**Background**
Cell culture laboratories grow cells for days in flasks, dishes and plates. The cells need steady warmth, a set share of CO2 and moist air. Cultures are lost to contamination, to drying out, and to conditions that recover slowly after each opening. We need a free-standing CO2 incubator with an insulated outer door and an inner door to look through.

**Goals**
- Hold 37 °C within 0.5 °C over the shelves, 5 % CO2 and at least 90 % relative humidity.
- After a 30 s opening, be back at 5 % CO2 in 10 minutes and at 90 % humidity in 20.
- Culture space of at least 230 L, with three shelves and at least six levels. Each shelf carries 10 kg, and doesn't tip when half drawn.
- Sterilise the empty culture space at 180 °C for 2 h, with sensors in place. No outer surface exceeds 70 °C.
- One failed control part must not overheat the culture space.
- Water is replaced without opening the culture space.
- Shelves come out without tools; the inside is wiped with 70 % ethanol.
- The outer door locks with a key.

**Constraints**
- 1,500 a year.
- At most 850 mm wide, 1,000 mm deep and 1,150 mm high, over handle, key and connectors.
- At most 125 kg empty.
- One 230 V, 10 A outlet, through an IEC 60320 C14 inlet.
- CO2 at 1 bar by a hose of 6 mm bore.
- Sterile water in square 1 L bottles, 68 mm wide and 272 mm long over the neck.
- Microplates of 127.76 x 85.48 mm.
- A voltage-free alarm contact on a three-pole M12 socket.
- Both doors open by at least 120°. The cabinet stays upright with both open and a loaded shelf half drawn.
- The outer door's handle bears 100 N at its end.

---

**What 180 °C rules out**

The culture runs at 37 °C, but the sterilising cycle chooses most of the materials. A water jacket would hold the temperature well. At 20 mm over about 2 m² of wall it is 40 L, so 40 kg of my 125, and it would boil in the cycle. I heat the chamber directly instead: a 900 W band round its four long walls, 200 W on the back and 200 W in the outer door. I leave out a fan, which would dry open dishes and need a shaft through the wall. Evenness must then come from the walls, so the band has an aluminium carrier that spreads heat across the hollows of the shelf ledges.

The insulation is rock mineral wool board of 100 kg/m³, 55 mm at the sides, top and bottom, 50 mm behind and 25 mm in the door. It stands on edge without slumping and bears the heaters' 190 °C. Its binder lasts only to about 200 °C, but no more than the face on the heaters comes near that. With 0.06 W/mK the flat walls lose about 3.4 W/K, or 0.54 kW at 160 K above the room. The 1,300 W of wall and door heaters leave enough to warm the steel. With a 150 W vaporiser and the electronics the total is 1,470 W, or 6.4 A.

A chamber 620 mm wide plus 60 mm a side for sheet, heater, board and play makes a housing of 740 mm. At 750 mm high and 575 mm deep it holds about 262 L after rounded corners and ledges. The water supply goes underneath, below a deck, and the electrics behind.

**A chamber without seams, and its cold front edge**

A folded and welded box would put seams in the corners, where a cloth doesn't reach. I draw the chamber from one blank of 1 mm 304, with 80 mm corners and a 40 mm radius round the back. A depth of 575 mm with such corners takes three draws. The holes are pierced afterwards and the ledges beaded into the walls, so no shelf rack is needed. There are eight levels, 75 mm apart.

The front edge is the thermal weak point. If the rim sat on the steel frame all round, some 2.6 m of edge would leak heat. I hold the frame 17 mm off the chamber and let ten tabs, 40 mm wide, reach in to silicone pads under the rim. That leaves 0.4 m of contact. At the back, four studs run through steatite spacers to a bulkhead. At 180 °C the chamber grows 575 x 17e-6 x 160 = 1.6 mm in depth; the rim isn't screwed to the frame, so it can move forward into the gasket's soft lip.

**Moisture and gas**

A water pan must be refilled through both doors and removed before each hot cycle. I make steam. A roller pump takes water from a bottle lying in a bay below the chamber, behind the outer door only. A 3 mm steel pipe carries it through the mains compartment, so the hose ends under the deck, above a drain hole. At about 2.6 kJ/g, 150 W boils 3.5 g a minute. The chamber holds about 11 g of vapour at 37 °C, some three minutes' work.

CO2 passes a 0.2 µm filter and leaves a 1 mm jet at about 12 L/min. Five per cent of the chamber is 13 L, so just over a minute. The jet draws chamber air in through a cross hole, which mixes it without a fan.

All this has to get out again. The glass offers 0.49 m² inside its seal, so each millibar pushes on it with 49 N. I estimate that it lifts off its gasket at 3.7 mbar. An 8 mm vent with a coarse breather, 1 mbar at 15 L/min, keeps the pressure below that.

**Two doors, two seals**

The inner door is 5 mm glass, toughened after drilling and clamped through silicone pads. It is the gas seal: a quarter turn of a knob swings a tongue behind a keeper and presses the glass 3 mm into the gasket. Knob and keeper are PPS-GF40, because they sit beside the hot glass.

The outer door keeps heat in. A magnetic seal would hold it shut but not locked, so I use a lever with a key lock. The lever turns a spindle, and a cam on the spindle draws the door in behind a cast stainless strike. The silicone seal stands 12 mm above its lip and is squeezed by 2 mm, or 17 %. A spring presses the lever on its rose, so it stays where it is left.

The 100 N case puts 14 N m on the lever's stop, about 1,260 N at 11 mm radius. The rose's lug is 6 mm thick and 7 mm high. At 4.5 mm, held by the rose's boss alone, it would see about 130 MPa of bending at its root, and conditioned PA6-GF30 breaks at roughly 110. At 6 mm that falls to roughly 130 x (4.5 / 6)² = 73 MPa. Its foot on the rose's face takes a share, but only a test can show how much. The lever's rib, which strikes the lugs, is as thick but only 5 mm long: held at its root alone it would see 1,260 x 4 / 30 = 168 MPa. The hub's wall holds its end too; unless a sum shows that this is enough, the rib must grow. It belongs in the test too. The door weighs about 17 kg. With hinges 920 mm apart its weight pulls on them sideways with only 68 N. But 100 N at the handle, against the bumpers, pulls with 100 x 715 / 58 = 1,230 N; the zinc die castings and 5 mm pins must still be worked out for that.

**Overheating**

The wall probe has two separate sensors, one for the controller and one for an independent guard, whose circuit isn't in the model yet. A limiter set at 200 °C, with its bulb under the heater band, breaks the heaters' feed. The rear, door and vaporiser heaters also have their own thermostats and thermal fuses.

**How it is made and put together**

At 1,500 a year, housing panels don't justify dies. Most are laser cut and folded from 1 and 1.5 mm steel, spot welded on wide laps and powder coated; the bulkhead is galvanised and screwed in. Shelves and the slotted rear cover are turret punched because of their many holes. The chamber does get press tools, since nothing else gives it seamless corners. Knob, keeper, lever, rose and bezel are moulded, and the glass door's pins, the knob's stud, the spindle and the sensor ports are turned. The insulation is cut from flat board. Heaters, sensors, valve, pump, filters, lock and screen controller are bought.

The welded housing gets its feet, pump and bottle bay first, then the lower board. The chamber, with heaters and pads on, slides in from the front; its band clears the tabs by 1.5 mm a side. The other boards follow from behind, then the bulkhead, whose side screws sit in slots so that it takes its place from the chamber. Gasket, probes, vaporiser and shelves come next, then the glass, the outer door on its lift-off pins, and the rear cover.

**Check against the brief**

- 230 L, three shelves, six levels: met, with 262 L, three and eight.
- Size: met, at 753 x 886 x 1,022 mm over screws, bumpers, key and gas barb.
- Mass: met, with about 116 kg. Ceramic fibre board weighs about 300 kg/m³ and would make it 144 kg; mineral wool board saves 0.139 m³ x (300 - 100) = 28 kg. Wool at 60 would save 6 kg more but needs support against slumping.
- Temperature within 0.5 °C: to be tested. I estimate the rim at 35 to 36 °C, so the front of the shelves is the place to measure. The dew point at 90 % humidity is 35 °C; if the rim runs wet, the band's front edge needs more heat.
- CO2 and humidity level and recovery: to be tested; the sums above leave time in hand.
- 180 °C with sensors in place: not met yet. The sensors are rated for exactly 180 °C, so the control may not overshoot; I need a higher rating. The door heater is laid out for 150 °C, which leaves the glass below 180 °C, so it must run hotter.
- Surfaces under 70 °C: to be tested; my estimate for the case's front edge is 63 °C.
- One failed control part: not shown. A 200 W heater stuck on can hold the chamber 200 / 3.4 = 59 K above the room, so the guard must cut every heater; to be tested by shorting each one's switch.
- 10 kg a shelf: to be tested through ledges, pads and studs together.
- Half-drawn shelf: met. Beads above its rims hold it down with about 16 N, or 125 N if the whole load stands on its front half.
- Standing with both doors open: met. Doors and shelf tip with about 12 kg m about the front feet, and the cabinet holds with more than 20.
- Door angles: met. The outer door opens 177°, where it lands on bumpers, and the glass can follow it.
- 100 N on the handle: to be tested at the hinges, at the rose's lug and the lever's rib, at the rose's two screws, which take about 500 N each, and at the lock's stub, which takes about 1,100 N when the lever is forced while locked.
- Water change, key lock, tool-free shelves and wiping: met.
- Outlet, gas hose, bottle, plates and alarm socket: met.

The vent's breather stops dust, not microbes, and the chamber draws in some 80 L of room air as it cools from 180 °C. That stays open until I find a 0.2 µm vent filter that keeps the pressure below 3.7 mbar. Some trade-offs remain. There is no gas pressure switch, so an empty cylinder shows only as falling CO2. There is no access port for the user's own probes. The three deep draws are the riskiest step in manufacture.

design.py (build123d, millimetres) builds the pieces and their assembly, and ends with product, the parts list, where each made piece names the folder of its shop programs. Its other words: bodies: what moves as one, the first standing still; joins: how the copies of a body hold; joints: a tree, each at 0 in the pose drawn; after: joints that move first; holds_by: the pair that keeps a setting, or hand, or load; lifts_off: kept on by its weight, or free to be pulled out; stops: copies that meet at the end of a range; followers: pushed along until they touch; springs: their two ends; order: each copy with the way it comes from, and how far; show: about six seconds of the product at work; comes_out: pulls right out; bends: pressed aside as the other moves; carries: the load of its use; yearly: how many are made in a year; spec: the ratings, loads, sizes and flows of such a product; harnesses: wires and cables with their ends, holds and runs, cut to length. Part 1 of 3:

FILE: design.py
"""CO2 cell culture incubator, 267 L, with steam humidity. The front frame's face is y = 0."""
import math

from build123d import *


# Housing
WIDTH, HEIGHT, FOOT = 740, 1020, 20
DEPTH = 713
THIN, THICK, FLANGE, RUNNER = 1, 1.5, 30, 50  # sheets, and the laps for spot welds
HALF, MIDDLE = WIDTH / 2, (HEIGHT + FOOT) / 2
INNER, FLOOR, CEILING = HALF - THIN, FOOT + THIN + THICK, HEIGHT - 2 * THIN
FOOT_X, FOOT_YS, RAIL = 340, (70, 590), (2 * INNER, 44, 20, 2)
NUT_H, NUT_PILOT = 6.85, (12.5, 1.15)  # weld nut DIN 929 M10: its body, and the collar that centres it
LIP_Z, LIP_LEDGE, VENT, VENT_PITCH, VENTS, VENT_ZS = 92, 15, (40, 4), 10, 50, (170, 940)  # the back
PULL_D, PULL_X, PULL_Z = 40, 290, 780  # finger cups in the rear cover
HAND_HOLE, HAND_XS, HAND_Z = (110, 90, 20), (5, 245), 82  # into the room under the deck
SLIP = 0.5  # play a side of a panel that slides into another

# Chamber, gasket, shelves
ROOM_W, ROOM_H, ROOM_D, ROOM_Z = 620, 750, 575, 584
CORNER_R, BACK_R, RIM_R, RIM, RIM_Y = 80, 40, 5, 14, -4
GASKET_W, GASKET_LEG, GASKET_SQUEEZE, GASKET_GRIP, GASKET_LEAN = 25, 1.5, 3, 0.2, 6.5
BREAK, TAB_GAP, TAB_W, TAB_LAND, RIM_PAD = 18, 4, 40, 3, (9, 6)  # the frame stands off the chamber, but for ten padded tabs
LEVELS = [325 + 75 * k for k in range(8)]
LEDGE_YS, LEDGE, BEAD_R, BEAD_SKIN = (85, 265, 445), ((100, 34), (80, 9), 10), 2.5, 0.75  # a bead's root, tip and reach
GUARD_Y, GUARD_UP, GUARD = 165, 14, ((26, 20), (12, 9), 8)
SHELF_W, SHELF_D, SHELF_Y, SHELF_RIM, SHELF_NOSE, SHELF_ZS = 617, 515, 30, 12, 20, LEVELS[::3]
SIEVE_D, SIEVE_PITCH, SIEVE_COUNT = 8, (16, 15), (36, 32)
BACK_Y = RIM_Y + ROOM_D + THIN
FOIL, SLAB, MAT, BAND_START, BAND_END, REAR_FOIL = 1.5, 55, 25, 7, 525, (500, 540)  # heaters and insulation
DECK_Z = ROOM_Z - ROOM_H / 2 - THIN - FOIL - SLAB
STUD_Y = BACK_Y + 2
WALL_Y = STUD_Y + 2 * MAT
PANEL_Y = WALL_Y + THICK

# What passes through the rear wall, as (x, z)
STRAP_ZS, REAR_STRAP, TUBE_XS, PORT_XS, STUD_X = (290, 880), (510, 40), (-150, -205, -70), (30, 130), 235
NOZZLE_AT, VENT_AT, STEAM_AT = (TUBE_XS[0], STRAP_ZS[1]), (TUBE_XS[1], STRAP_ZS[1]), (TUBE_XS[2], STRAP_ZS[0])
PORTS_AT = [(x, STRAP_ZS[1]) for x in PORT_XS]
STUDS_AT = [(x, z) for x in (-STUD_X, STUD_X) for z in STRAP_ZS]
TUBE_D, VENT_D, TUBE_L, TUBE_PROUD, TUBE_IN = 6, 10, 92, 20, 8
TUBE_Y = BACK_Y - THIN - TUBE_PROUD + TUBE_L
PORT_D, PORT_HEAD, PORT_L, PORT_BORE, PORT_TAP, PORT_SEAT, PORT_LIP, PROBE_NECK = 20, (24, 22), 26, 12.5, 12, 14.5, 1.5, 44
PORT_THREAD, PORT_CORE, PORT_LEAD, PORT_ROUND = (18, 1.5), (16.5, 15), 20, 2  # the tap hole clears the O-ring; the lead-in's angle and radius
PORT_Y, PORT_CONE = STUD_Y + PORT_HEAD[1], (PORT_CORE[0] - PORT_SEAT) / 2 / math.tan(math.radians(PORT_LEAD))
NOZZLE, JET, MIXER = (12, 36), (1, 4), (5, 4)
BOILER, BOILER_BORE, BOILER_TAPS, BOILER_Y = (24, 38), (9, 26), (10, 8), TUBE_Y + 5
PIPE_D, PIPE_WALL, PIPE_R, PIPE_DROP, PIPE_Y, PIPE_END = 3, 0.5, 15, 13, BOILER_Y + BOILER[1] + 6, 545
POCKET_D, POCKET_WALL, POCKET_L, BULB, STEM_L = 8, 0.8, 200, (6, 100), 290  # under the heater band, in the upper corners
CORNER_X, CORNER_Z, DIAGONAL = ROOM_W / 2 - CORNER_R, ROOM_H / 2 - CORNER_R, math.sqrt(0.5)
LEAD_OFF, POCKET_OFF = (CORNER_R + THIN + FOIL) * DIAGONAL, (CORNER_R + THIN + POCKET_D / 2) * DIAGONAL
BAND_LEADS = (CORNER_X + LEAD_OFF, ROOM_Z - CORNER_Z - LEAD_OFF)
LIMITER_AT, WALL_PROBE_AT = POCKETS_AT = [(s * (CORNER_X + POCKET_OFF), ROOM_Z + CORNER_Z + POCKET_OFF) for s in (1, -1)]
MAT_LEADS, MAINS_AT, SIGNAL_AT, HOSE_AT = (150, 350), (320, 105), (-120, 105), (STEAM_AT[0], 105)
PIPE_LEGS = STEAM_AT[1] - PIPE_DROP - HOSE_AT[1], PIPE_Y - PIPE_END
GROMMET_D, GROMMET_BORE = 20, 16

# Electrical panel
BOARD, BOARD_AT, BOARD_HOLES, STANDOFF = (190, 130, 1.6), (0, 580), (89, 118), 12
VALVE_AT = (NOZZLE_AT[0], 740)
INLET_AT, GAS_AT, ALARM_AT, OUTLET_AT = ((x, 58) for x in (200, -170, -225, -290))
RELAY, RELAY_AT, RELAY_PITCH = (45, 58, 23), (140, 570), 47.6
EARTH_AT, BOND_AT, BASE_EARTH_AT, COVER_EARTH_AT = (80, 160), (200, 190), (300, 520), (60, 125)
OUTLET_D, OUTLET_FLATS = 16, 22  # the vent outlet's thread and hexagon
INLET_CUT = (47.5, 27.5)  # for an IEC 60320 C14 inlet with switch and fuse
EAR, LUG = 19, 0.8  # screws of valve and limiter; a ring terminal

# Water supply
BAY, BAY_AT, BAY_FLANGE, BAY_SCREW = (414, 74, 76), (60, 96), 48, (198, 43)
BOTTLE, BOTTLE_X, BOTTLE_Y = (68, 210), 245, 38
PUMP_AT, PUMP_D, PUMP_SCREW = (-188, 94), 40, 26
GUIDE_AT, GUIDE_SCREW, GUIDE_T, GUIDE_PILOT = (-253, 96), 12, 6, 2.3
GUIDE_BORE = 5  # holds the hose off the frame's edge

# Glass door
GLASS, GLASS_Y, GLASS_LAP, PAD = 5, -11, 22, 1
GLASS_FRONT = GLASS_Y - GLASS
PIVOT_X, PIVOT_Y, PIVOT_ZS, PIVOT_D = 344, -28, (ROOM_Z - 190, ROOM_Z + 190), 4
STRAP, STRAP_W, LUG_W, LUG_GAP, CLAMP_X, CLAMP_PITCH, CLAMP_HOLE = 2, 44, 16, 0.8, 294, 20, 4.5
BRACKET_T = 3
BRACKET_W, HINGE_PAD = STRAP_W + 2 * (LUG_GAP + BRACKET_T), (24, STRAP_W - 4 * STRAP, 4)
KNOB_X, KNOB_D, KNOB_H, KNOB_HUB, KNOB_WELL, PEG_D, PEG_R, STUD_D = -295, 44, 16, 10, 19, 4, 11, 8
TONGUE_T, TONGUE_W, TONGUE_Y, WAVE_GAP, STOP_PIN, STOP_R = 3, 18, -20, 0.6, 3, 14
CATCH_Y, CAM_Y = TONGUE_Y - TONGUE_T, -35  # where the tongue bears on its keeper, and the cam on its strike
KEEPER_X, KEEPER, KEEPER_TAB, KEEPER_WALL, KEEPER_SCREW = -343, (17, 52), (22, 4.5), 3, 19

# Outer door
DOOR_Y, DOOR_GAP = -72, 10
LINER_Y, LINER_LIP, LIP_CUT = DOOR_Y + THIN + MAT + FOIL, 11, 55
LINER_W, LINER_H = 2 * (INNER - SLIP), HEIGHT - FOOT - 2 * (THIN + SLIP)  # it lies against the skin on the hinge side
SEAL_D, SEAL_WALL, SEAL_BEAD, SEAL_SQUEEZE = 10, 1.5, 0.8, 2
WING, WING_T, WING_SCREW, WING_ZS, SINK_D = 30, 3.5, 21, (-4, 20), 11.2
HINGE_X, HINGE_Y, HINGE_ZS, KNUCKLE_D, KNUCKLES, HINGE_PIN = HALF + WING_T, -5, (52, 972), 10, (14, 30), 5
SWING, BUMPER, BUMPER_Y, BUMPER_ZS = 177, (20, 16.8, 10), 53, (FOOT + 12, HEIGHT - 12)  # the open door lands on two bumpers
CABLE_AT, DATA_AT, CABLE_D, CABLE_HOLE = (320, 85), (320, 125), 5.7, 16  # mains and signals cross the hinge gap apart
DOOR_EARTH_AT, SKIN_EARTH_AT, BUS_AT = (250, 70), (-190, 1004), (-228, 978)
DOOR_FOIL, DOOR_TAIL, DOOR_PROBE, DOOR_PROBE_AT = (640, 790), (200, 166), (70, 10), (310, 620)
SWITCH_AT, POST, POST_PILOT = (-330, 110), (16, 35), (2.8, 11)
BEZEL, BEZEL_H, BEZEL_EDGE, BEVEL, TIP_R, SHELL, DRAFT = 332, 22, 4, 26, 11, 2.5, 0.6
NOTCH_DRAFT, USB_WINDOW = 2, (15, 10.6)
COVE, SHUT_OFF = SHELL / 2, 4  # inside corners of mouldings; the lean of faces where mould halves meet
SCREEN, SCREEN_AT, LAMP_AT, NOTCH, NOTCH_AT = (117, 88), (87, -85), (27, -152), (70, 14, 3), 52
LEVER_X, LEVER_Z, LEVER_L, LEVER_W, LEVER_TIP, LEVER_H, GRIP_H = -342, 514, 158, 33, 27, 52, 16
ROSE_W, ROSE_H, ROSE_DROP, ROSE_BOSS, ROSE_SCREWS, LOCK_DROP, LOCK_D = 35, 12, 7, (18, 7), (11.5, -17), 13, 12
STOP_W, CHEEK_R = 6, 10.5  # the lever's stop rib; the rose beside the lock
ROSE_RIB, ROSE_POST = 2, 7.6  # under the rose
SPINDLE_D, SPINDLE_TOP, SPINDLE_END, FLATS, PLAY = 10, 49, 4.8, 7, 0.2
CAM_T, CAM_W, CAM_L, CAM_TAP, SHOULDER = 5, 12, 32, 11, DOOR_Y - CAM_Y
SPRING_WIRE, SPRING_D, SPRING_COILS, SPRING_FREE, SPRING_L = 1.6, 15, 3, 19, 12
BUSH_D, BUSH_SPIGOT, BUSH_NOSE, BUSH_L, BUSH_CUP, BUSH_SEAT = 24, 20, 10, 2, SPRING_D + 1, CAM_Y - SPRING_L - LINER_Y - THIN

UP, DOWN, FLIP, CUT = (Align.CENTER, Align.CENTER, Align.MIN), (Align.CENTER, Align.CENTER, Align.MAX), Rot(180, 0, 0), Mode.SUBTRACT


def front(x, z, y=0):
    """A place whose z points to the user and whose y points up."""
    return Plane((x, y, z), (1, 0, 0), (0, -1, 0)).location


def rear(x, z, y=PANEL_Y):
    return Plane((x, y, z), (-1, 0, 0), (0, 1, 0)).location


def side(x, y, z):
    return Plane((x, y, z), (0, x, 0), (x, 0, 0)).location


def behind(places, depth):
    """The same places on the far face of what is so thick."""
    return [p * Pos(0, 0, -depth) * FLIP for p in places]


FEET = [Pos(x, y, FOOT) for x in (-FOOT_X, FOOT_X) for y in FOOT_YS]
WALL_SCREWS, COVER_SCREWS = ([side(x, y, z) for x in (-HALF, HALF) for z in (120, MIDDLE, 920)] for y in (WALL_Y + 18, DEPTH - 14))
CASE_HINGE_SCREWS, DOOR_HINGE_SCREWS = ([side(HALF, HINGE_Y + s * WING_SCREW, z + up) for z in HINGE_ZS for up in WING_ZS] for s in (1, -1))
LINER_SCREWS = [Pos(x, HINGE_Y - WING_SCREW, z) * turn for z, turn in ((FOOT, FLIP), (HEIGHT, Pos())) for x in (-300, 0, 300)]
KEEPERS = [front(KEEPER_X, ROOM_Z), front(KEEPER_X, LEVER_Z - CAM_L)]
TABS = [Pos(0, 0, ROOM_Z) * Rot(0, turn, 0) * Pos(across / 2, 0, along) for turn, across, alongs in (  # x outward from the chamber's mouth
    (0, ROOM_W, (-240, 240)), (180, ROOM_W, (-240, 240)), (-90, ROOM_H, (-180, 180)), (90, ROOM_H, (-180, -60, 60, 180))) for along in alongs]
DRAINS = [Pos(STEAM_AT[0], y, FLOOR) for y in (PIPE_END - 10, PIPE_Y)]  # under both ends of the feed pipe
PULLS = [rear(x, PULL_Z, DEPTH) for x in (-PULL_X, PULL_X)]
KEEPER_SCREWS = [p * Pos(0, s * KEEPER_SCREW) for p in KEEPERS for s in (-1, 1)]
BRACKET_SCREWS, CLAMP_SCREWS = ([front(x, z + s * CLAMP_PITCH / 2) for z in PIVOT_ZS for s in (-1, 1)] for x in (PIVOT_X, CLAMP_X))
BAY_SCREWS = [front(BAY_AT[0] + i * BAY_SCREW[0], BAY_AT[1] + j * BAY_SCREW[1]) for i, j in ((-1, 1), (0, 1), (1, 1), (-1, -1), (1, -1))]
PUMP_SCREWS, GUIDE_SCREWS = ([front(x, z + s * off) for s in (-1, 1)] for (x, z), off in ((PUMP_AT, PUMP_SCREW), (GUIDE_AT, GUIDE_SCREW)))
BOARD_PLACES = GridLocations(*BOARD_HOLES, 3, 2).local_locations
BOARD_SCREWS = [rear(*BOARD_AT, WALL_Y) * p for p in BOARD_PLACES]
EAR_SCREWS = [rear(x + s * EAR, z) for x, z in (VALVE_AT, *POCKETS_AT) for s in (-1, 1)]
RELAY_SCREWS = [rear(*RELAY_AT) * Pos(0, s * RELAY_PITCH / 2) for s in (-1, 1)]
EARTHS = [  # a pressed-in stud's foot, and the sheet and ring terminals that its nut clamps
    (rear(*EARTH_AT, WALL_Y), THICK + LUG), (rear(*BOND_AT, WALL_Y), THICK + 3 * LUG), (Pos(*BASE_EARTH_AT, FLOOR - THICK), THICK + LUG),
    (front(*COVER_EARTH_AT, DEPTH), THIN + LUG), (front(*DOOR_EARTH_AT, LINER_Y + THIN), THIN + 2 * LUG), (rear(*SKIN_EARTH_AT, DOOR_Y), THIN + LUG)]
GROMMETS = [rear(*at) for at in (BAND_LEADS, MAT_LEADS, MAINS_AT, SIGNAL_AT, HOSE_AT)]
TUBES_AT = [NOZZLE_AT, STEAM_AT]
PASSAGES = [(x, z, d) for ats, d in ((TUBES_AT, TUBE_D), ([VENT_AT], VENT_D), (PORTS_AT, PORT_D)) for x, z in ats]
ON_BEZEL, ON_LEVER, ON_KNOB = front(-HALF, HEIGHT, DOOR_Y), front(LEVER_X, LEVER_Z, DOOR_Y), front(KNOB_X, ROOM_Z, TONGUE_Y)
SLANT = Pos(BEZEL / 2, -BEZEL / 2) * Rot(0, 0, 45)  # the bezel's long edge: x along it, y inward
USB = SLANT * Pos(NOTCH_AT, NOTCH[1])
BEZEL_BOSSES = [Pos(14, -14), Pos(268, -14), Pos(14, -268)]
SCREEN_BOSSES = [Pos(SCREEN_AT) * p for p in GridLocations(100, 114, 2, 2).local_locations]
USB_SCREWS = [USB * Pos(x, 12) for x in (-10, 10)]
ACROSS = Rot(0, 0, 90)
MOUNTS = {  # cable tie mounts on each panel, y along the wires
    "Bulkhead": {
        "mains low": rear(145, 104), "mains": rear(72, 440), "limit": rear(170, 470) * ACROSS, "limit high": rear(240, 740), "walls low": rear(288, 320),
        "walls": rear(38, 440), "rear": rear(14, 410), "door low": rear(250, 145) * ACROSS, "door": rear(-16, 440), "bus low": rear(-112, 220),
        "bus high": rear(-112, 460), "steam": rear(-42, 400), "CO2": rear(0, 760), "climate": rear(100, 760), "probe high": rear(-170, 945) * ACROSS,
        "probe low": rear(-55, 760), "pump low": rear(-135, 190), "pump high": rear(-135, 520), "gas": rear(-170, 400), "alarm low": rear(-205, 200),
        "alarm high": rear(-205, 540), "vent high": rear(-290, 640), "vent low": rear(-290, 300)},
    "Base": {"slack": Pos(90, 390, FLOOR) * ACROSS, "bus slack": Pos(60, 490, FLOOR) * ACROSS, "fork": Pos(-230, 200, FLOOR), "water": Pos(-130, 380, FLOOR)},
    "Door skin": {**{name: rear(352, z, DOOR_Y + THIN) for name, z in (("skin low", 210), ("skin", 535), ("skin high", 880))},
                  "skin top": rear(0, 1004, DOOR_Y + THIN) * ACROSS}}
TIES = {name: place for places in MOUNTS.values() for name, place in places.items()}
SKIN_SCREWS = [ON_BEZEL * p for p in BEZEL_BOSSES] + [ON_LEVER * Pos(0, y) for y in ROSE_SCREWS]


def drill(places, d, reach=5):
    with Locations(*places):
        Cylinder(d / 2, 2 * reach, mode=CUT)


def rod(d, start, end, mode=Mode.ADD):
    with Locations((0, 0, min(start, end))):
        Cylinder(d / 2, abs(end - start), align=UP, mode=mode)


def cored(d, tip, root=0):
    """A moulded hole, d across at its tip, with draft down to its root."""
    with Locations((0, 0, root)):
        Cone(d / 2 + (tip - root) * math.tan(math.radians(DRAFT)), d / 2, tip - root, align=UP, mode=CUT)


def bent(t, corners):
    """The section of a sheet t thick that lies to the left of these square corners; inside radius t."""
    right = [Vector(c) for c in corners]
    steps = [Vector(0, 0, t).cross((b - a).normalized()) for a, b in zip(right, right[1:])]
    left = [p + a + b for p, a, b in zip(right, [Vector(), *steps], [*steps, Vector()])]
    with BuildSketch(mode=Mode.PRIVATE) as section:
        with BuildLine():
            Polyline(*right, *left[::-1], close=True)
        make_face()
        for k, (a, b) in enumerate(zip(steps, steps[1:]), 1):
            inside, outside = (left[k], right[k]) if a.cross(b).Z > 0 else (right[k], left[k])
            for corner, radius in ((inside, t), (outside, 2 * t)):
                fillet(section.vertices().sort_by_distance(corner)[0], radius)
    return section.sketch


def channel(width, deep, t, lip=0):
    """A U that opens to +y, with lips that turn in, or out if negative."""
    half = [(width / 2, 0), (width / 2, deep)] + [(width / 2 - lip, deep)] * bool(lip)
    return bent(t, [(-x, y) for x, y in half[::-1]] + half)


def tray(w, h, deep, t, lip=0):
    """A sheet on z = 0 with four edges folded up; the upper and lower one may have a lip."""
    with BuildPart(mode=Mode.PRIVATE) as part:
        extrude(Plane.XZ * channel(w, deep, t), h / 2 - 2 * t, both=True)
        extrude(Plane.YZ * channel(h, deep, t, lip), w / 2 - 2 * t, both=True)
    return part.part


def mouth(grow):
    """The chamber's outline, grown all round."""
    with BuildSketch(mode=Mode.PRIVATE) as plan:
        RectangleRounded(ROOM_W + 2 * grow, ROOM_H + 2 * grow, CORNER_R + grow)
    return plan.sketch


def ring(outside, inside, start, end):
    with BuildPart(mode=Mode.PRIVATE) as part:
        rod(outside, start, end)
        rod(inside, start, end, CUT)
    return part.part


def block(w, h, start, end):
    with BuildPart(mode=Mode.PRIVATE) as part:
        with Locations((0, 0, start)):
            Box(w, h, end - start, align=UP)
    return part.part


# Housing

def make_side(hand):
    with BuildPart() as part:
        extrude(Pos(hand * HALF, DEPTH / 2, MIDDLE) * Rot(0, -90 * hand, 0) * (Plane.XZ * channel(HEIGHT - FOOT, RUNNER, THIN)), DEPTH / 2, both=True)
        with BuildSketch(*WALL_SCREWS):  # the bulkhead finds its place from the chamber
            SlotCenterToCenter(5, 4.5)
        extrude(amount=-THIN, mode=CUT)
        drill(COVER_SCREWS, 4.5)
        drill(CASE_HINGE_SCREWS, 5.5)
        drill(FEET, 11)
    return part.part


def make_base():
    with BuildPart() as part:
        with Locations((0, DEPTH / 2, FLOOR)):
            Box(WIDTH - 6, DEPTH, THICK, align=DOWN)
        drill(FEET, 11)
        drill(DRAINS, 8)
        drill([Pos(*BASE_EARTH_AT, FLOOR)], 4)
    return part.part


def make_foot_rail():
    """Takes the weight from the side walls to the feet"""
    with BuildPart() as part:
        add(tray(*RAIL))
        drill([Pos(x, 0) for x in (-FOOT_X, FOOT_X)], NUT_PILOT[0] + 0.1)
    return part.part


def make_roof():
    with BuildPart() as part:
        with Locations((0, DEPTH / 2, CEILING)):
            Box(WIDTH - 6, DEPTH, THIN, align=UP)
    return part.part


def make_deck():
    """Keeps the insulation off the water and wires below"""
    with BuildPart() as part:
        extrude(Pos(0, FLANGE, DECK_Z) * FLIP * (Plane.XZ * channel(2 * INNER, 20, THIN)), WALL_Y - FLANGE, dir=(0, 1, 0))
    return part.part


def make_front_frame():
    with BuildPart() as part:
        add(rear(0, (FLOOR + CEILING) / 2, 0) * tray(2 * INNER, CEILING - FLOOR, FLANGE, THICK))
        with BuildSketch(Plane.XZ):
            with Locations((0, ROOM_Z)):
                add(mouth(BREAK))
            with Locations(BAY_AT):
                RectangleRounded(BAY[0] + 2, BAY[1] + 3, 1)
        extrude(amount=-THICK, mode=CUT)
        with Locations(*TABS), Locations((TAB_GAP, 0)):
            Box(BREAK, THICK, TAB_W, align=(Align.MIN, Align.MIN, Align.CENTER))
        drill(CASE_HINGE_SCREWS, 6.4)
        drill(KEEPER_SCREWS + BRACKET_SCREWS, 5.4)
        drill(BAY_SCREWS, 2.3)
        drill(PUMP_SCREWS + GUIDE_SCREWS, 3.4)
        for at, d in ((PUMP_AT, PUMP_D + 1), (GUIDE_AT, 9), (CABLE_AT, GROMMET_D), (DATA_AT, GROMMET_D), (SWITCH_AT, 12)):
            drill([front(*at)], d)
    return part.part


def make_bulkhead():
    """Carries the chamber's back and the electrics; its lip takes the inlets, and the cover stands on it"""
    half, top = INNER - SLIP, CEILING - 2 * SLIP
    with BuildPart() as part:
        corners = [(WALL_Y + FLANGE, top), (WALL_Y, top), (WALL_Y, FLOOR), (DEPTH, FLOOR), (DEPTH, LIP_Z), (DEPTH - LIP_LEDGE, LIP_Z)]
        extrude(Plane.YZ * bent(THICK, corners), half - 2 * THICK, both=True)
        extrude(Pos(0, WALL_Y, FLOOR + 2 * THICK) * channel(2 * half, FLANGE, THICK), top - FLOOR - 4 * THICK, dir=(0, 0, 1))
        with BuildSketch(*[rear(x, HAND_Z) for x in HAND_XS]):
            RectangleRounded(*HAND_HOLE)
        extrude(amount=-THICK, mode=CUT)
        drill(DRAINS, 8)
        drill(WALL_SCREWS, 3.3)
        drill(EAR_SCREWS + RELAY_SCREWS, 2.8)
        drill(BOARD_SCREWS, 4.2)
        drill(GROMMETS, GROMMET_D)
        for ats, d in ((STUDS_AT, 8), (TUBES_AT + POCKETS_AT, 10), ([VENT_AT], VENT_D + 4), (PORTS_AT, 26), ([EARTH_AT, BOND_AT], 4)):
            drill([rear(*at) for at in ats], d)
        drill([rear(*at, DEPTH) for at in (GAS_AT, ALARM_AT)], 12.2)
        drill([rear(*OUTLET_AT, DEPTH)], OUTLET_D + PLAY)
        with Locations(rear(*INLET_AT, DEPTH)):
            Box(*INLET_CUT, 10, mode=CUT)
    return part.part


def make_rear_cover():
    with BuildPart() as part:
        add(front(0, (LIP_Z + CEILING) / 2 - SLIP, DEPTH) * tray(2 * (INNER - SLIP), CEILING - LIP_Z - 2 * SLIP, 25, THIN))
        with BuildSketch(Plane.XZ.offset(-DEPTH)):
            with Locations(*[(0, z) for z in VENT_ZS]), GridLocations(VENT_PITCH, 0, VENTS, 1):
                SlotOverall(*VENT, rotation=90)
        extrude(amount=THIN, mode=CUT)
        drill(COVER_SCREWS, 5.4)
        drill(PULLS, PULL_D)
        drill([front(*COVER_EARTH_AT, DEPTH)], 4)
    return part.part


def make_bay():
    with BuildPart() as part:
        add(tray(*BAY, THIN, BAY[1] / 2 - BAY_FLANGE))
        drill([(front(*BAY_AT, BAY[2])).inverse() * p for p in BAY_SCREWS], 3.2)
    return part.part


def make_tube_guide():
    with BuildPart() as part:
        with BuildSketch():
            SlotOverall(2 * GUIDE_SCREW + 14, 14, rotation=90)
            Circle(GUIDE_BORE / 2, mode=CUT)
            with GridLocations(0, 2 * GUIDE_SCREW, 1, 2):
                Circle(GUIDE_PILOT / 2, mode=CUT)
        extrude(amount=GUIDE_T)
    return part.part


# Chamber

ON_CHAMBER = front(0, ROOM_Z, RIM_Y)
CHAMBER_HOLES = [(x, z - ROOM_Z, d) for x, z, d in PASSAGES]


def tub(grow, rim):
    """The chamber's inside (grow 0) or outside (one sheet) as a solid, under a slab that reaches rim beyond it."""
    with BuildPart(mode=Mode.PRIVATE) as part:
        extrude(mouth(grow), -ROOM_D - grow)
        extrude(Pos(0, 0, -grow) * mouth(rim), 2 * THIN)
        fillet(part.edges().group_by(Axis.Z)[0], BACK_R + grow)
        fillet(part.faces().filter_by(Plane.XY).sort_by(Axis.Z)[1].inner_wires()[0].edges(), RIM_R + THIN - grow)
    return part.part


def patch(root):
    """The bit of wall that a bead is pressed from."""
    return Pos(0, -root[1] / 2) * block(root[0] + 3 * BEAD_R, root[1] + 3 * BEAD_R, -THIN, 0)


def bead(root, tip, reach, skin=0, foot=0):
    """A rounded bead on its patch, flat along y = 0 and sloping toward -y; with a skin, the hollow behind it."""
    with BuildPart(mode=Mode.PRIVATE) as part:
        with BuildSketch(Plane.YZ):
            Polygon((-skin, foot), (-skin, reach - skin), (-tip[1], reach - skin), (-root[1], foot), align=None)
        extrude(amount=root[0], both=True)
        with BuildSketch(Plane.XZ):
            Polygon((root[0] / 2, foot), (tip[0] / 2, reach - skin), (-tip[0] / 2, reach - skin), (-root[0] / 2, foot), align=None)
        extrude(amount=2 * root[1], mode=Mode.INTERSECT)
        fillet(part.edges().group_by(Axis.Z)[1], BEAD_R + 1.5 - skin)
        fillet(part.faces().sort_by(Axis.Z)[-1].edges(), BEAD_R - skin)
        add(Pos(0, 0, foot) * patch(root))
        fillet(part.faces().filter_by(Plane.XY).sort_by(Axis.Z)[1].inner_wires()[0].edges(), BEAD_R - foot)
    return part.part


def make_drawn_chamber():
    with BuildPart() as part:
        add(tub(THIN, RIM))
        add(tub(0, RIM + 1), mode=CUT)
        for x, y, d in CHAMBER_HOLES:
            drill([Pos(x, y, -ROOM_D)], d)
    return part.part


def make_chamber():
    walls = [Plane((s * ROOM_W / 2, z - ROOM_Z, RIM_Y), (0, 0, s), (-s, 0, 0)).location for s in (-1, 1) for z in LEVELS]
    with BuildPart() as part:
        add(make_drawn_chamber())
        for size, ys, up, turn in ((LEDGE, LEDGE_YS, 0, 0), (GUARD, [GUARD_Y], GUARD_UP, 180)):
            places, pressed = [Pos(0, up, -y) * p * Rot(0, 0, turn) for p in walls for y in ys], bead(*size) - bead(*size, BEAD_SKIN, -THIN)
            add([p * patch(size[0]) for p in places], mode=CUT)
            add(part.part.fuse(*[p * pressed for p in places], glue=True), mode=Mode.REPLACE)
    return part.part


def gasket_body(filled):
    """A ring that is stretched over the chamber's rim from the front. The glass presses its lip; its apron covers the gap to the frame."""
    back, face, lip, web, heel = -RIM_Y - THIN + GASKET_GRIP, -RIM_Y - GASKET_GRIP, GASKET_SQUEEZE - GLASS_Y, RIM + 2.2, RIM_PAD[0] + 1
    top, nose, tip = GASKET_LEG - RIM_Y, RIM_R + 3, web - GASKET_LEAN
    outside = [(GASKET_W, -GASKET_GRIP), (GASKET_W, 1.2), (web, back), (web, top), (tip, lip)]
    inside = [(tip - 1, lip), (RIM, top), (nose, top), (nose, face), (RIM, face), (RIM, back), (heel, back), (heel, 1), (BREAK, 1), (BREAK + 2, -GASKET_GRIP)]
    with BuildPart(mode=Mode.PRIVATE) as part:
        with BuildSketch(Plane.XZ.shift_origin((ROOM_W / 2, 0, 0))):
            Polygon(*outside, *([(1, lip), (0, -GASKET_GRIP)] if filled else inside), align=None)
        sweep(path=mouth(0).wire())
    return part.part


def make_gasket():
    return gasket_body(False)


def rim_pad_section():
    """Bonded under the chamber's rim, ahead of the heater band; its ramp leads it onto a tab of the frame"""
    (wide, deep), under = RIM_PAD, RIM_Y + THIN
    with BuildSketch(mode=Mode.PRIVATE) as section:
        Polygon((THIN, under), (wide, under), (wide, 0), (TAB_GAP, 0), (TAB_GAP, TAB_LAND), (BAND, deep), (THIN, deep), align=None)
        fillet(section.vertices().sort_by_distance((0, RIM_Y))[0], RIM_R)
    return section.sketch


def make_rim_pad():
    with BuildPart() as part:
        extrude(rim_pad_section(), TAB_W / 2, both=True)
    return part.part


def make_shelf():
    with BuildPart() as part:
        corners = [(0, THICK - SHELF_NOSE), (0, THICK), (SHELF_D - THICK, THICK), (SHELF_D - THICK, SHELF_RIM)]
        extrude(Plane.YZ * bent(THICK, corners[::-1]), SHELF_W / 2 - 2 * THICK, both=True)
        extrude(Plane.XZ.offset(-2 * THICK) * channel(SHELF_W, SHELF_RIM, THICK), SHELF_D - 4 * THICK, dir=(0, 1, 0))
        (dx, dy), (nx, ny) = SIEVE_PITCH, SIEVE_COUNT
        drill([Pos((i - nx / 2 + 0.25 + j % 2 / 2) * dx, SHELF_D / 2 + (j - ny / 2 + 0.5) * dy) for i in range(nx) for j in range(ny)], SIEVE_D)
    return part.part


def make_rear_strap():
    """Stiffens the chamber's back where studs, tubes and ports are welded on"""
    with BuildPart() as part:
        with BuildSketch():
            RectangleRounded(*REAR_STRAP, 5)
        extrude(amount=STUD_Y - BACK_Y)
        for x, _, d in PASSAGES:
            drill([Pos(x, 0)], d + 0.1)
    return part.part


def make_tube():
    return ring(TUBE_D, TUBE_D - 2, 0, TUBE_L)


def make_vent_tube():
    """Lets out what gas and steam displace, so that the glass stays on its gasket"""
    return ring(VENT_D, VENT_D - 2, 0, TUBE_L)


def make_pocket():
    """Welded along the heated wall; takes the bulb of the limiter or the wall probe"""
    return ring(POCKET_D, POCKET_D - 2 * POCKET_WALL, 0, POCKET_L)


def make_feed_pipe():
    """Takes the water through the mains compartment in steel, so that the hose ends under the deck"""
    down, forward = PIPE_LEGS
    with BuildPart() as part:
        with BuildLine(Plane.YZ):
            FilletPolyline((0, 0), (0, -down), (-forward, -down), radius=PIPE_R)
        with BuildSketch():
            Circle(PIPE_D / 2)
            Circle(PIPE_D / 2 - PIPE_WALL, mode=CUT)
        sweep()
    return part.part


def make_nozzle():
    """A Venturi: the jet draws chamber air in by the cross hole"""
    with BuildPart() as part:
        rod(NOZZLE[0], 0, NOZZLE[1])
        chamfer(part.edges().group_by(Axis.Z)[-1], 1)
        rod(TUBE_D + 0.1, 0, TUBE_IN, CUT)
        rod(JET[0], 0, NOZZLE[1], CUT)
        rod(MIXER[0], TUBE_IN + JET[1], NOZZLE[1], CUT)
        drill([Pos(0, 0, TUBE_IN + JET[1] + MIXER[1]) * Rot(0, 90, 0)], MIXER[1], NOZZLE[0])
    return part.part


def make_vaporiser():
    """Water comes in by an M5 elbow and boils in the bore; it unscrews from its M10 x 1 union to be descaled"""
    with BuildPart() as part:
        rod(BOILER[0], 0, BOILER[1])
        rod(10, 0, BOILER_TAPS[0], CUT)
        rod(BOILER_BORE[0], 0, BOILER_BORE[1], CUT)
        rod(4.2, 0, BOILER[1], CUT)
        rod(5, BOILER[1] - BOILER_TAPS[1], BOILER[1], CUT)
    return part.part


def make_sensor_port():
    """For a 12 mm probe with an M18 x 1.5 collar; an O-ring 12 x 1.5 passes a lead-in to ISO 3601-2 and seals in the plane of the warm wall"""
    with BuildPart() as part:
        rod(PORT_D, 0, PORT_L)
        rod(PORT_HEAD[0], PORT_L - PORT_HEAD[1], PORT_L)
        rod(PORT_BORE, 0, PORT_L, CUT)
        rod(PORT_SEAT, PORT_LIP, PORT_L, CUT)
        rod(PORT_THREAD[0], PORT_L - PORT_TAP, PORT_L, CUT)
        with Locations((0, 0, PORT_L - PORT_CORE[1])):
            rod(PORT_CORE[0], 0, PORT_CORE[1], CUT)
            Cone(PORT_SEAT / 2, PORT_CORE[0] / 2, PORT_CONE, align=DOWN, mode=CUT)
        fillet(part.faces().filter_by(GeomType.CONE).edges().sort_by(Axis.Z)[0], PORT_ROUND)
    return part.part


SLAB_D, SLAB_H, SLAB_Y, BAND = STUD_Y - RIM_PAD[1], CEILING - THICK - DECK_Z, (STUD_Y + RIM_PAD[1]) / 2, THIN + FOIL
SIDE_SLAB, FLAT_SLAB, REAR_SLAB = (SLAB_D, SLAB, ROOM_H + 2 * BAND), (SLAB_D, SLAB, 2 * (INNER - THICK)), (2 * INNER - 2, 2 * MAT, SLAB_H)
DOOR_SLAB, ON_DOOR_SLAB = (700, MAT, 810), Pos(-15, DOOR_Y + THIN + MAT / 2, ROOM_Z)
FLAT_SLAB_HOLES = [(8 - SLAB_D / 2, INNER - 8, 25)]  # a corner makes room for the upper hinge's nuts
REAR_SLAB_HOLES = [(x, z - DECK_Z - SLAB_H / 2, 25) for x, z in TUBES_AT + PORTS_AT + STUDS_AT + POCKETS_AT + [VENT_AT, BAND_LEADS, MAT_LEADS]]
DOOR_SLAB_HOLES = [(p.position.X - ON_DOOR_SLAB.position.X, p.position.Z - ROOM_Z, d) for places, d in (
    ([ON_LEVER * Pos(0, -2), front(*BUS_AT)], 38), ([KEEPERS[1], SKIN_SCREWS[2], *[ON_BEZEL * p for p in USB_SCREWS]], 10)) for p in places]


def make_slab(wide, thick, long):
    return block(wide, thick, -long / 2, long / 2)


def pierced_slab(size, holes):
    with BuildPart() as part:
        add(make_slab(*size))
        for x, z, d in holes:
            drill([front(x, z)], d, SLAB)
    return part.part


def make_rear_slab():
    return pierced_slab(REAR_SLAB, REAR_SLAB_HOLES)


def make_door_slab():
    return pierced_slab(DOOR_SLAB, DOOR_SLAB_HOLES)


# Glass door

GLASS_HOLES = [(KNOB_X, 0, 10)] + [(CLAMP_X, p.position.Z - ROOM_Z, 7) for p in CLAMP_SCREWS]
STUD_FLANGE, STUD_PAD, STOP_BORE, ON_STOP = (36, GLASS_FRONT - PAD - TONGUE_Y), 24, STOP_PIN - 0.02, Rot(0, 0, -45) * Pos(STOP_R, 0)
STUD_JOURNAL, STUD_TAIL, STUD_THREAD, STUD_TAP = TONGUE_T + KNOB_HUB + WAVE_GAP, 17, 10, 10
PIN_L, PIN_GROOVE, CLIP_Z = 58, (3.2, 0.65), BRACKET_W / 2 + 0.3  # grooves for E-clips DIN 6799


def make_glass():
    with BuildPart() as part:
        extrude(mouth(GLASS_LAP), GLASS)
        for x, y, d in GLASS_HOLES:
            drill([Pos(x, y)], d, GLASS)
    return part.part


def clevis(width, foot, t):
    """A U of strap that stands on z = foot, with the pivot's holes in its lugs."""
    with BuildPart(mode=Mode.PRIVATE) as part:
        extrude(Pos(0, 0, foot) * (Plane.YZ * channel(width, LUG_W / 2 - PIVOT_Y - foot, t)), LUG_W / 2, both=True)
        fillet(part.edges().filter_by(Axis.Y).group_by(Axis.Z)[-1], LUG_W / 2 - 2)
        drill([Pos(0, 0, -PIVOT_Y) * Rot(90, 0, 0)], PIVOT_D + 0.25, width)
    return part.part


def make_glass_bracket():
    with BuildPart() as part:
        add(clevis(BRACKET_W, 0, BRACKET_T))
        drill([Pos(0, s * CLAMP_PITCH / 2) for s in (-1, 1)], 4.5)
    return part.part


def make_glass_leaf():
    with BuildPart() as part:
        add(clevis(STRAP_W, PAD - GLASS_FRONT, STRAP))
        with BuildSketch(Plane.XY.offset(PAD - GLASS_FRONT)) as plate:
            Rectangle(PIVOT_X - CLAMP_X + 12, STRAP_W - 4 * STRAP, align=(Align.MAX, Align.CENTER))
            fillet(plate.vertices().group_by(Axis.X)[0], 4)
            with Locations((CLAMP_X - PIVOT_X, 0)), GridLocations(0, CLAMP_PITCH, 1, 2):
                Circle(CLAMP_HOLE / 2, mode=CUT)
        extrude(amount=STRAP)
    return part.part


def make_glass_pin():
    with BuildPart() as part:
        Cylinder(PIVOT_D / 2, PIN_L)
        chamfer(part.edges().filter_by(GeomType.CIRCLE), 0.4)
        add([end * ring(2 * PIVOT_D, PIN_GROOVE[0], CLIP_Z, CLIP_Z + PIN_GROOVE[1]) for end in (Pos(), FLIP)], mode=CUT)
    return part.part


def make_clamp_plate(t=STRAP):
    with BuildPart() as part:
        with BuildSketch():
            RectangleRounded(*HINGE_PAD)
            with GridLocations(0, CLAMP_PITCH, 1, 2):
                Circle(CLAMP_HOLE / 2, mode=CUT)
        extrude(amount=t)
    return part.part


def make_hinge_pad():
    return make_clamp_plate(PAD)


def make_stud_pad():
    return ring(STUD_PAD, STUD_D, 0, PAD)


def make_knob_stud():
    with BuildPart() as part:
        rod(STUD_FLANGE[0], -STUD_FLANGE[1], 0)
        rod(STUD_D, -STUD_FLANGE[1] - STUD_TAIL, STUD_JOURNAL)
        rod(5, STUD_JOURNAL - STUD_TAP, STUD_JOURNAL, CUT)
        rod(4.2, STUD_JOURNAL - STUD_TAP - 3, STUD_JOURNAL, CUT)
        drill([ON_STOP], STOP_BORE)
    return part.part


def make_tongue():
    """The ends of the notch in its hub meet the stop pin, a quarter turn apart."""
    half = math.radians(45) + math.asin(STOP_PIN / 2 / STOP_R)
    with BuildPart() as part:
        with BuildSketch():
            Circle(PEG_R + 6)
            Polygon((0, 0), (KNOB_D, -KNOB_D * math.tan(half)), (KNOB_D, KNOB_D * math.tan(half)), align=None, mode=CUT)
            Circle(STOP_R - STOP_PIN / 2 - 0.5)
            SlotCenterPoint(((KEEPER_X - KNOB_X + 4) / 2, 0), (0, 0), TONGUE_W)
            Circle((STUD_D + PLAY) / 2, mode=CUT)
            with GridLocations(0, 2 * PEG_R, 1, 2):
                Circle(PEG_D / 2 + 0.1, mode=CUT)
        extrude(amount=TONGUE_T)
    return part.part


def knob_body(inset):
    with BuildPart(mode=Mode.PRIVATE) as part:
        with Locations((0, 0, TONGUE_T)):
            Cone(KNOB_D / 2 - inset, KNOB_D / 2 - inset - 0.4, KNOB_H - inset, align=UP)
        with Locations((0, 0, TONGUE_T)), PolarLocations(KNOB_D / 2 + 6, 6):
            Cone(8 + inset, 8.4 + inset, KNOB_H, align=UP, mode=CUT)
        fillet(part.edges().filter_by(GeomType.CIRCLE, reverse=True), COVE + SHELL + 0.25 - inset)
        with Locations((0, 0, TONGUE_T + KNOB_HUB - inset)):
            Cone(KNOB_WELL / 2 + inset, KNOB_WELL / 2 + 0.3 + inset, KNOB_H, align=UP, mode=CUT)
        for level, radius in ((2, COVE + SHELL - inset), (1, COVE + inset)):  # the top, and the floor of the screw's well
            fillet(part.faces().filter_by(Plane.XY).sort_by(Axis.Z)[level].edges(), radius)
    return part.part


def knob_hollow():
    with BuildPart(mode=Mode.PRIVATE) as part:
        add(knob_body(SHELL))
        with BuildSketch(Plane.XY.offset(TONGUE_T)) as rib:
            Circle(STUD_D / 2 + SHELL)
            SlotCenterToCenter(2 * PEG_R, PEG_D + 0.4, rotation=90)
            fillet([v for v in rib.vertices() if PEG_D < abs(v.Y) < STUD_D], COVE)
        extrude(amount=KNOB_H, taper=-DRAFT, mode=CUT)
        fillet(part.edges(Select.NEW).filter_by_position(Axis.Z, TONGUE_T + 1, TONGUE_T + KNOB_H), COVE)
    return part.part


def make_knob():
    with BuildPart() as part:
        add(knob_body(0))
        add(knob_hollow(), mode=CUT)
        with GridLocations(0, 2 * PEG_R, 1, 2):
            rod(PEG_D, 0.3, TONGUE_T)
        cored(STUD_D + PLAY, TONGUE_T + KNOB_HUB)
    return part.part


KEEPER_BACK, KEEPER_LEAD = -KEEPER[0] / 2 - 1, 3.2


def keeper_window(under, shut_off=DRAFT):
    """The steel that stands under the keeper's tab: its three free sides lean by shut_off, and ramps lead in from them."""
    with BuildPart(mode=Mode.PRIVATE) as part:
        with Locations((KEEPER_BACK + KEEPER_WALL - 0.3, 0)):
            Box(KEEPER[0] + 1, KEEPER_TAB[0] + 0.6, under + KEEPER_LEAD, align=(Align.MIN, Align.CENTER, Align.MIN))
        draft(part.faces().sort_by(Axis.X)[0], Plane.XY, DRAFT)
        draft(part.faces().filter_by(Axis.X) + part.faces().filter_by(Axis.Y), Plane.XY.offset(under + KEEPER_LEAD), shut_off)
        with BuildSketch(Plane.XY.offset(under)), Locations((KEEPER_BACK, 0)):
            Rectangle(-2 * KEEPER_BACK, 5)
        extrude(amount=KEEPER_LEAD, taper=-70, mode=CUT)
    return part.part


def catch(under, shut_off=DRAFT):
    top = under + KEEPER_TAB[1]
    with BuildPart() as part:
        with BuildSketch(), Locations((KEEPER_BACK, 0)):
            RectangleRounded(*KEEPER, 2, align=(Align.MIN, Align.CENTER))
        extrude(amount=KEEPER_WALL, taper=1)
        for z, wide, lean in ((0, KEEPER[1] - 4, 0), (top, KEEPER_TAB[0], 0.4)):
            with BuildSketch(Plane.XY.offset(z)), Locations((KEEPER_BACK + lean, 0)):
                Rectangle(KEEPER_WALL + 0.4 - 1.8 * lean, wide, align=(Align.MIN, Align.CENTER))
        loft()
        with BuildSketch(Plane.XY.offset(under)), Locations((KEEPER_BACK + 1, 0)):
            Rectangle(KEEPER[0] - 2, KEEPER_TAB[0], align=(Align.MIN, Align.CENTER))
        extrude(amount=KEEPER_TAB[1], taper=1)
        add(keeper_window(under, shut_off), mode=CUT)
        drill([Pos(0, s * KEEPER_SCREW) for s in (-1, 1)], 4.5)
    return part.part


def make_keeper():
    return catch(-CATCH_Y, SHUT_OFF)


# Outer door

def make_strike():
    return catch(-CAM_Y)


def make_switch_post():
    """Presses the door switch, below the heated part of the door"""
    with BuildPart() as part:
        rod(POST[0], 0, POST[1])
        rod(POST_PILOT[0], 0, POST_PILOT[1], CUT)
    return part.part


def make_door_skin():
    with BuildPart() as part:
        add(rear(0, MIDDLE, DOOR_Y) * tray(WIDTH, HEIGHT - FOOT, -DOOR_GAP - DOOR_Y, THIN))
        drill(DOOR_HINGE_SCREWS, 5.5)
        drill(LINER_SCREWS, 4.5)
        drill(SKIN_SCREWS, 3.8)
        drill([ON_BEZEL * p for p in USB_SCREWS], 3.2)
        drill([ON_LEVER], SPINDLE_D + 1)
        drill([front(*BUS_AT, DOOR_Y)], 24)
        drill([front(*SKIN_EARTH_AT, DOOR_Y)], 4)
    return part.part


def make_door_liner():
    w, h, deep, place = LINER_W, LINER_H, -DOOR_GAP - LINER_Y, rear(SLIP, MIDDLE, LINER_Y)
    with BuildPart() as part:
        add(place * tray(w, h, deep - 2 * THIN, THIN))
        for plane, across, reach in ((Plane.XZ, w, h / 2 - 2 * THIN), (Plane.YZ, h, w / 2 - LIP_CUT)):
            extrude(place * (plane * channel(across, deep, THIN, LINER_LIP)), reach, both=True)
        drill(DOOR_HINGE_SCREWS, 6.4)
        drill(LINER_SCREWS, 5.4)
        for at, d in (((LEVER_X, LEVER_Z), BUSH_SPIGOT + 0.1), ((KEEPER_X, LEVER_Z - CAM_L), 5), (CABLE_AT, CABLE_HOLE), (DATA_AT, CABLE_HOLE),
                      (DOOR_EARTH_AT, 4), (SWITCH_AT, 3.8)):
            drill([front(*at, LINER_Y)], d)
    return part.part


SEAL_LONG, SEAL_SHORT = HEIGHT - FOOT - 10, LINER_W - 2 * (LINER_LIP + SEAL_WALL)


def seal_section():
    """A hollow bead on a U that grips the liner's lip, whose edge is at x = 0"""
    with BuildSketch(mode=Mode.PRIVATE) as section:
        with Locations((-SEAL_WALL, -DOOR_GAP - THIN / 2)):
            Rectangle(SEAL_D, THIN + 2 * SEAL_WALL, align=(Align.MIN, Align.CENTER))
        for wall, foot, mode in ((0, 0, Mode.ADD), (SEAL_BEAD, SEAL_WALL, CUT)):
            with Locations((SEAL_D / 2 - SEAL_WALL, SEAL_SQUEEZE - SEAL_D / 2)):
                Circle(SEAL_D / 2 - wall, mode=mode)
                Rectangle(SEAL_D - 2 * wall, DOOR_GAP + SEAL_SQUEEZE - SEAL_D / 2 - foot, align=(Align.CENTER, Align.MAX), mode=mode)
        with Locations((0, -DOOR_GAP - THIN / 2)):
            Rectangle(SEAL_D, THIN - 0.2, align=(Align.MIN, Align.CENTER), mode=CUT)
    return section.sketch


def make_seal(length):
    with BuildPart() as part:
        extrude(seal_section(), length / 2, both=True)
    return part.part


HINGE_GAP = 1
KNUCKLE_SPANS = {"case": (-KNUCKLES[0] - HINGE_GAP, -HINGE_GAP), "door": (0, KNUCKLES[1])}
WING_HOLES = {half: [(way * WING_SCREW, z) for z in WING_ZS] for half, way in (("case", 1), ("door", -1))}
HINGE_BORES = {"case": HINGE_PIN - 0.03, "door": HINGE_PIN + 0.1}


def hinge_casting(half):
    """The pin's axis is y, the wing lies under z = 0: toward +x on the case, -x on the door."""
    way, (low, high), bottom = 1 if half == "case" else -1, KNUCKLE_SPANS[half], KNUCKLE_SPANS["case"][0]
    with BuildPart(mode=Mode.PRIVATE) as part:
        with BuildSketch():
            with Locations((way * (WING + KNUCKLE_D / 2 + 0.5) / 2, (bottom + KNUCKLES[1]) / 2)):
                RectangleRounded(WING - KNUCKLE_D / 2 - 0.5, KNUCKLES[1] - bottom - 0.4, 3)
            with Locations((way * KNUCKLE_D / 2, (low + high) / 2)):
                Rectangle(KNUCKLE_D, high - low - 0.4)
        extrude(amount=-WING_T)
        draft(part.faces().group_by(Axis.Z)[1], Plane.XY, -1)
        with Locations(Pos(0, low) * Rot(-90, 0, 90 + 90 * way)):
            rod(KNUCKLE_D, 0, high - low)
    return part.part


def make_hinge(half):
    with BuildPart() as part:
        add(hinge_casting(half))
        drill([Rot(90, 0, 0)], HINGE_BORES[half], 50)
        with Locations(*WING_HOLES[half]):
            CounterSinkHole(5.5 / 2, SINK_D / 2, counter_sink_angle=90)
    return part.part


def bezel_body(inset):
    rise = math.degrees(math.atan2(BEZEL_H - BEZEL_EDGE, BEVEL))
    with BuildPart(mode=Mode.PRIVATE) as part:
        with BuildSketch() as plan:
            Polygon((0, 0), (0, -BEZEL), (BEZEL, 0), align=None)
            fillet(plan.vertices().sort_by_distance((0, 0))[1:], TIP_R)
            fillet(plan.vertices().sort_by_distance((0, 0))[0], 5)
            offset(amount=-inset)
        extrude(amount=BEZEL_H - inset, taper=1)
        fillet(part.edges().group_by(Axis.Z)[-1], 0.6 if inset else 2)
        split(bisect_by=Plane(SLANT * Pos(0, 0, BEZEL_EDGE) * Rot(rise, 0, 0)).offset(-inset), keep=Keep.BOTTOM)
        with BuildSketch(Plane(SLANT * Pos(NOTCH_AT, 0, 0 if inset else NOTCH[2]))):
            RectangleRounded(NOTCH[0] + 2 * inset, 2 * (NOTCH[1] + inset), 1 + inset)
        extrude(amount=BEZEL_H, taper=-NOTCH_DRAFT, mode=CUT)
    return part.part


SCREEN_SEAT = 11

def make_bezel():
    under = BEZEL_H - SHELL
    with BuildPart() as part:
        add(bezel_body(0))
        add(bezel_body(SHELL), mode=CUT)
        for places, foot, d, pilot in ((BEZEL_BOSSES, 0, 7, 2.8), (SCREEN_BOSSES, SCREEN_SEAT, 6, 2.3)):
            with Locations(*places), Locations((0, 0, foot)):
                Cone(d / 2, d / 2 + 0.2, under - foot, align=UP)
                cored(pilot - 0.2, under - foot)
        with BuildSketch(Plane.XY.offset(BEZEL_H)), Locations(SCREEN_AT):
            RectangleRounded(*SCREEN, 1)
        extrude(amount=-SHELL, mode=CUT)
        drill([Pos(*LAMP_AT, BEZEL_H)], 3.1)
        with Locations(USB):
            Box(USB_WINDOW[0], 2 * SHELL + 2, USB_WINDOW[1], align=UP, mode=CUT)
    return part.part


def hub_plan(width):
    with BuildSketch(mode=Mode.PRIVATE) as plan, Locations((0, -ROSE_DROP / 2)):
        SlotCenterToCenter(ROSE_DROP, width, rotation=90)
    return plan.sketch


HUB_Z, BOSS_Z, GRIP_Z = ROSE_H, ROSE_H + ROSE_BOSS[1] + 0.5, LEVER_H - GRIP_H


def lever_body(inset):
    top, tip, end = LEVER_W / 2 - inset, LEVER_TIP / 2 - inset, LEVER_W / 2 - LEVER_L + inset
    with BuildPart(mode=Mode.PRIVATE) as part:
        with BuildSketch(Plane.XY.offset(GRIP_Z)) as plan:
            with BuildLine():
                Polyline((-top, 0), (-top, -ROSE_DROP), (-tip, end), (tip, end), (top, -ROSE_DROP), (top, 0))
                ThreePointArc((top, 0), (0, top), (-top, 0))
            make_face()
            fillet(plan.vertices().group_by(Axis.Y)[0], 9 - inset)
            fillet([v for v in plan.vertices() if abs(v.Y + ROSE_DROP) < 0.01], 300)
        extrude(amount=GRIP_H - inset, taper=1)
        fillet(part.edges().group_by(Axis.Z)[-1], 4 - inset)
    return part.part


def lever_hub(top):
    return extrude(Pos(0, 0, HUB_Z) * hub_plan(LEVER_W - 1), top - HUB_Z, taper=-DRAFT, mode=Mode.PRIVATE)


def make_lever():
    under = LEVER_H - SHELL
    with BuildPart() as part:
        add(lever_body(0) + lever_hub(GRIP_Z))
        add(lever_body(SHELL) - lever_hub(LEVER_H), mode=CUT)
        extrude(Pos(0, 0, HUB_Z) * hub_plan(LEVER_W - 5.5), under - HUB_Z, taper=DRAFT, mode=CUT)
        with BuildSketch(Plane.XY.offset(BOSS_Z)):
            Circle(SPINDLE_D / 2 + 2)
            with Locations((0, -LOCK_DROP)):
                Circle(LOCK_D / 2 + 1.2)
                Rectangle(LOCK_D + 2.4, 8, align=(Align.CENTER, Align.MAX))
            Rectangle(STOP_W, LEVER_W / 2 - 2, align=(Align.CENTER, Align.MIN))
        extrude(amount=under - BOSS_Z, taper=-DRAFT)
        with Locations((0, ROSE_BOSS[0] / 2 + 0.5, HUB_Z)):
            Box(STOP_W, 5, BOSS_Z - HUB_Z, align=(Align.CENTER, Align.MIN, Align.MIN))  # runs between the rose's lugs
        with BuildSketch(Plane.XY.offset(GRIP_Z + 2)), Locations((0, -85)), GridLocations(0, 30, 1, 3):
            Rectangle(LEVER_TIP, 1.5)
        extrude(amount=GRIP_H - 4, taper=-DRAFT)
        rod(SPINDLE_D, 0, SPINDLE_TOP, CUT)
        drill([Pos(0, -LOCK_DROP)], LOCK_D, LEVER_H)
    return part.part


def rose_body(inset):
    return extrude(hub_plan(ROSE_W - 2 * inset), ROSE_H - inset, taper=1.5, mode=Mode.PRIVATE)


def hanging(plan, high):
    """A rib or boss with draft, under the ceiling at z = high that its rounded root runs into."""
    with BuildPart(mode=Mode.PRIVATE) as part:
        extrude(plan, high)
        draft(part.faces().group_by(Axis.Z)[1], Plane.XY, -DRAFT)
        add(block(3 * ROSE_W, 3 * ROSE_W, high, high + SHELL))
        fillet(part.faces().filter_by(Plane.XY).sort_by(Axis.Z)[1].inner_wires()[0].edges(), COVE)
    return part.part


def rose_hollow():
    plans = [Circle(SPINDLE_D / 2 + SHELL), Rectangle(ROSE_RIB, 2 * ROSE_W), *[Pos(0, y) * Circle(ROSE_POST / 2) for y in ROSE_SCREWS]]
    with BuildPart(mode=Mode.PRIVATE) as part:
        add(rose_body(SHELL))
        fillet(part.edges().group_by(Axis.Z)[-1], COVE)
        for plan in plans:
            add(hanging(plan, ROSE_H - SHELL), mode=CUT)
    return part.part


def rose_outside():
    boss, high = ROSE_BOSS
    with BuildPart(mode=Mode.PRIVATE) as part:
        add(rose_body(0))
        with Locations((0, 0, ROSE_H)):
            Cone(boss / 2, boss / 2 - 0.1, high, align=UP)
        for turn, x, wide, reach in ((0, STOP_W, STOP_W, 13.3), (90, -STOP_W, STOP_W, 13.3), (180, 0, 2 * LOCK_DROP, CHEEK_R)):  # two lugs, the cheeks
            with BuildSketch(Plane.XY.offset(ROSE_H)):
                with Locations(Rot(0, 0, turn) * Pos(x, 5)):
                    Rectangle(wide, 10, align=(Align.CENTER, Align.MIN))
                Circle(reach, mode=Mode.INTERSECT)
            extrude(amount=high, taper=DRAFT)
        with Locations((0, -LOCK_DROP, ROSE_H)):
            Cone(LOCK_D / 2 - 0.2, LOCK_D / 2 - 0.1, high, align=UP, mode=CUT)  # the lock's stub turns into this scallop
    return part.part


def make_rose():
    hollow = rose_hollow()
    with BuildPart() as part:
        add(rose_outside())
        add(hollow, mode=CUT)
        cored(SPINDLE_D + PLAY, BOSS_Z)
        with Locations(*[(0, y) for y in ROSE_SCREWS]):
            cored(2.7, ROSE_H - SHELL)
    return part.part
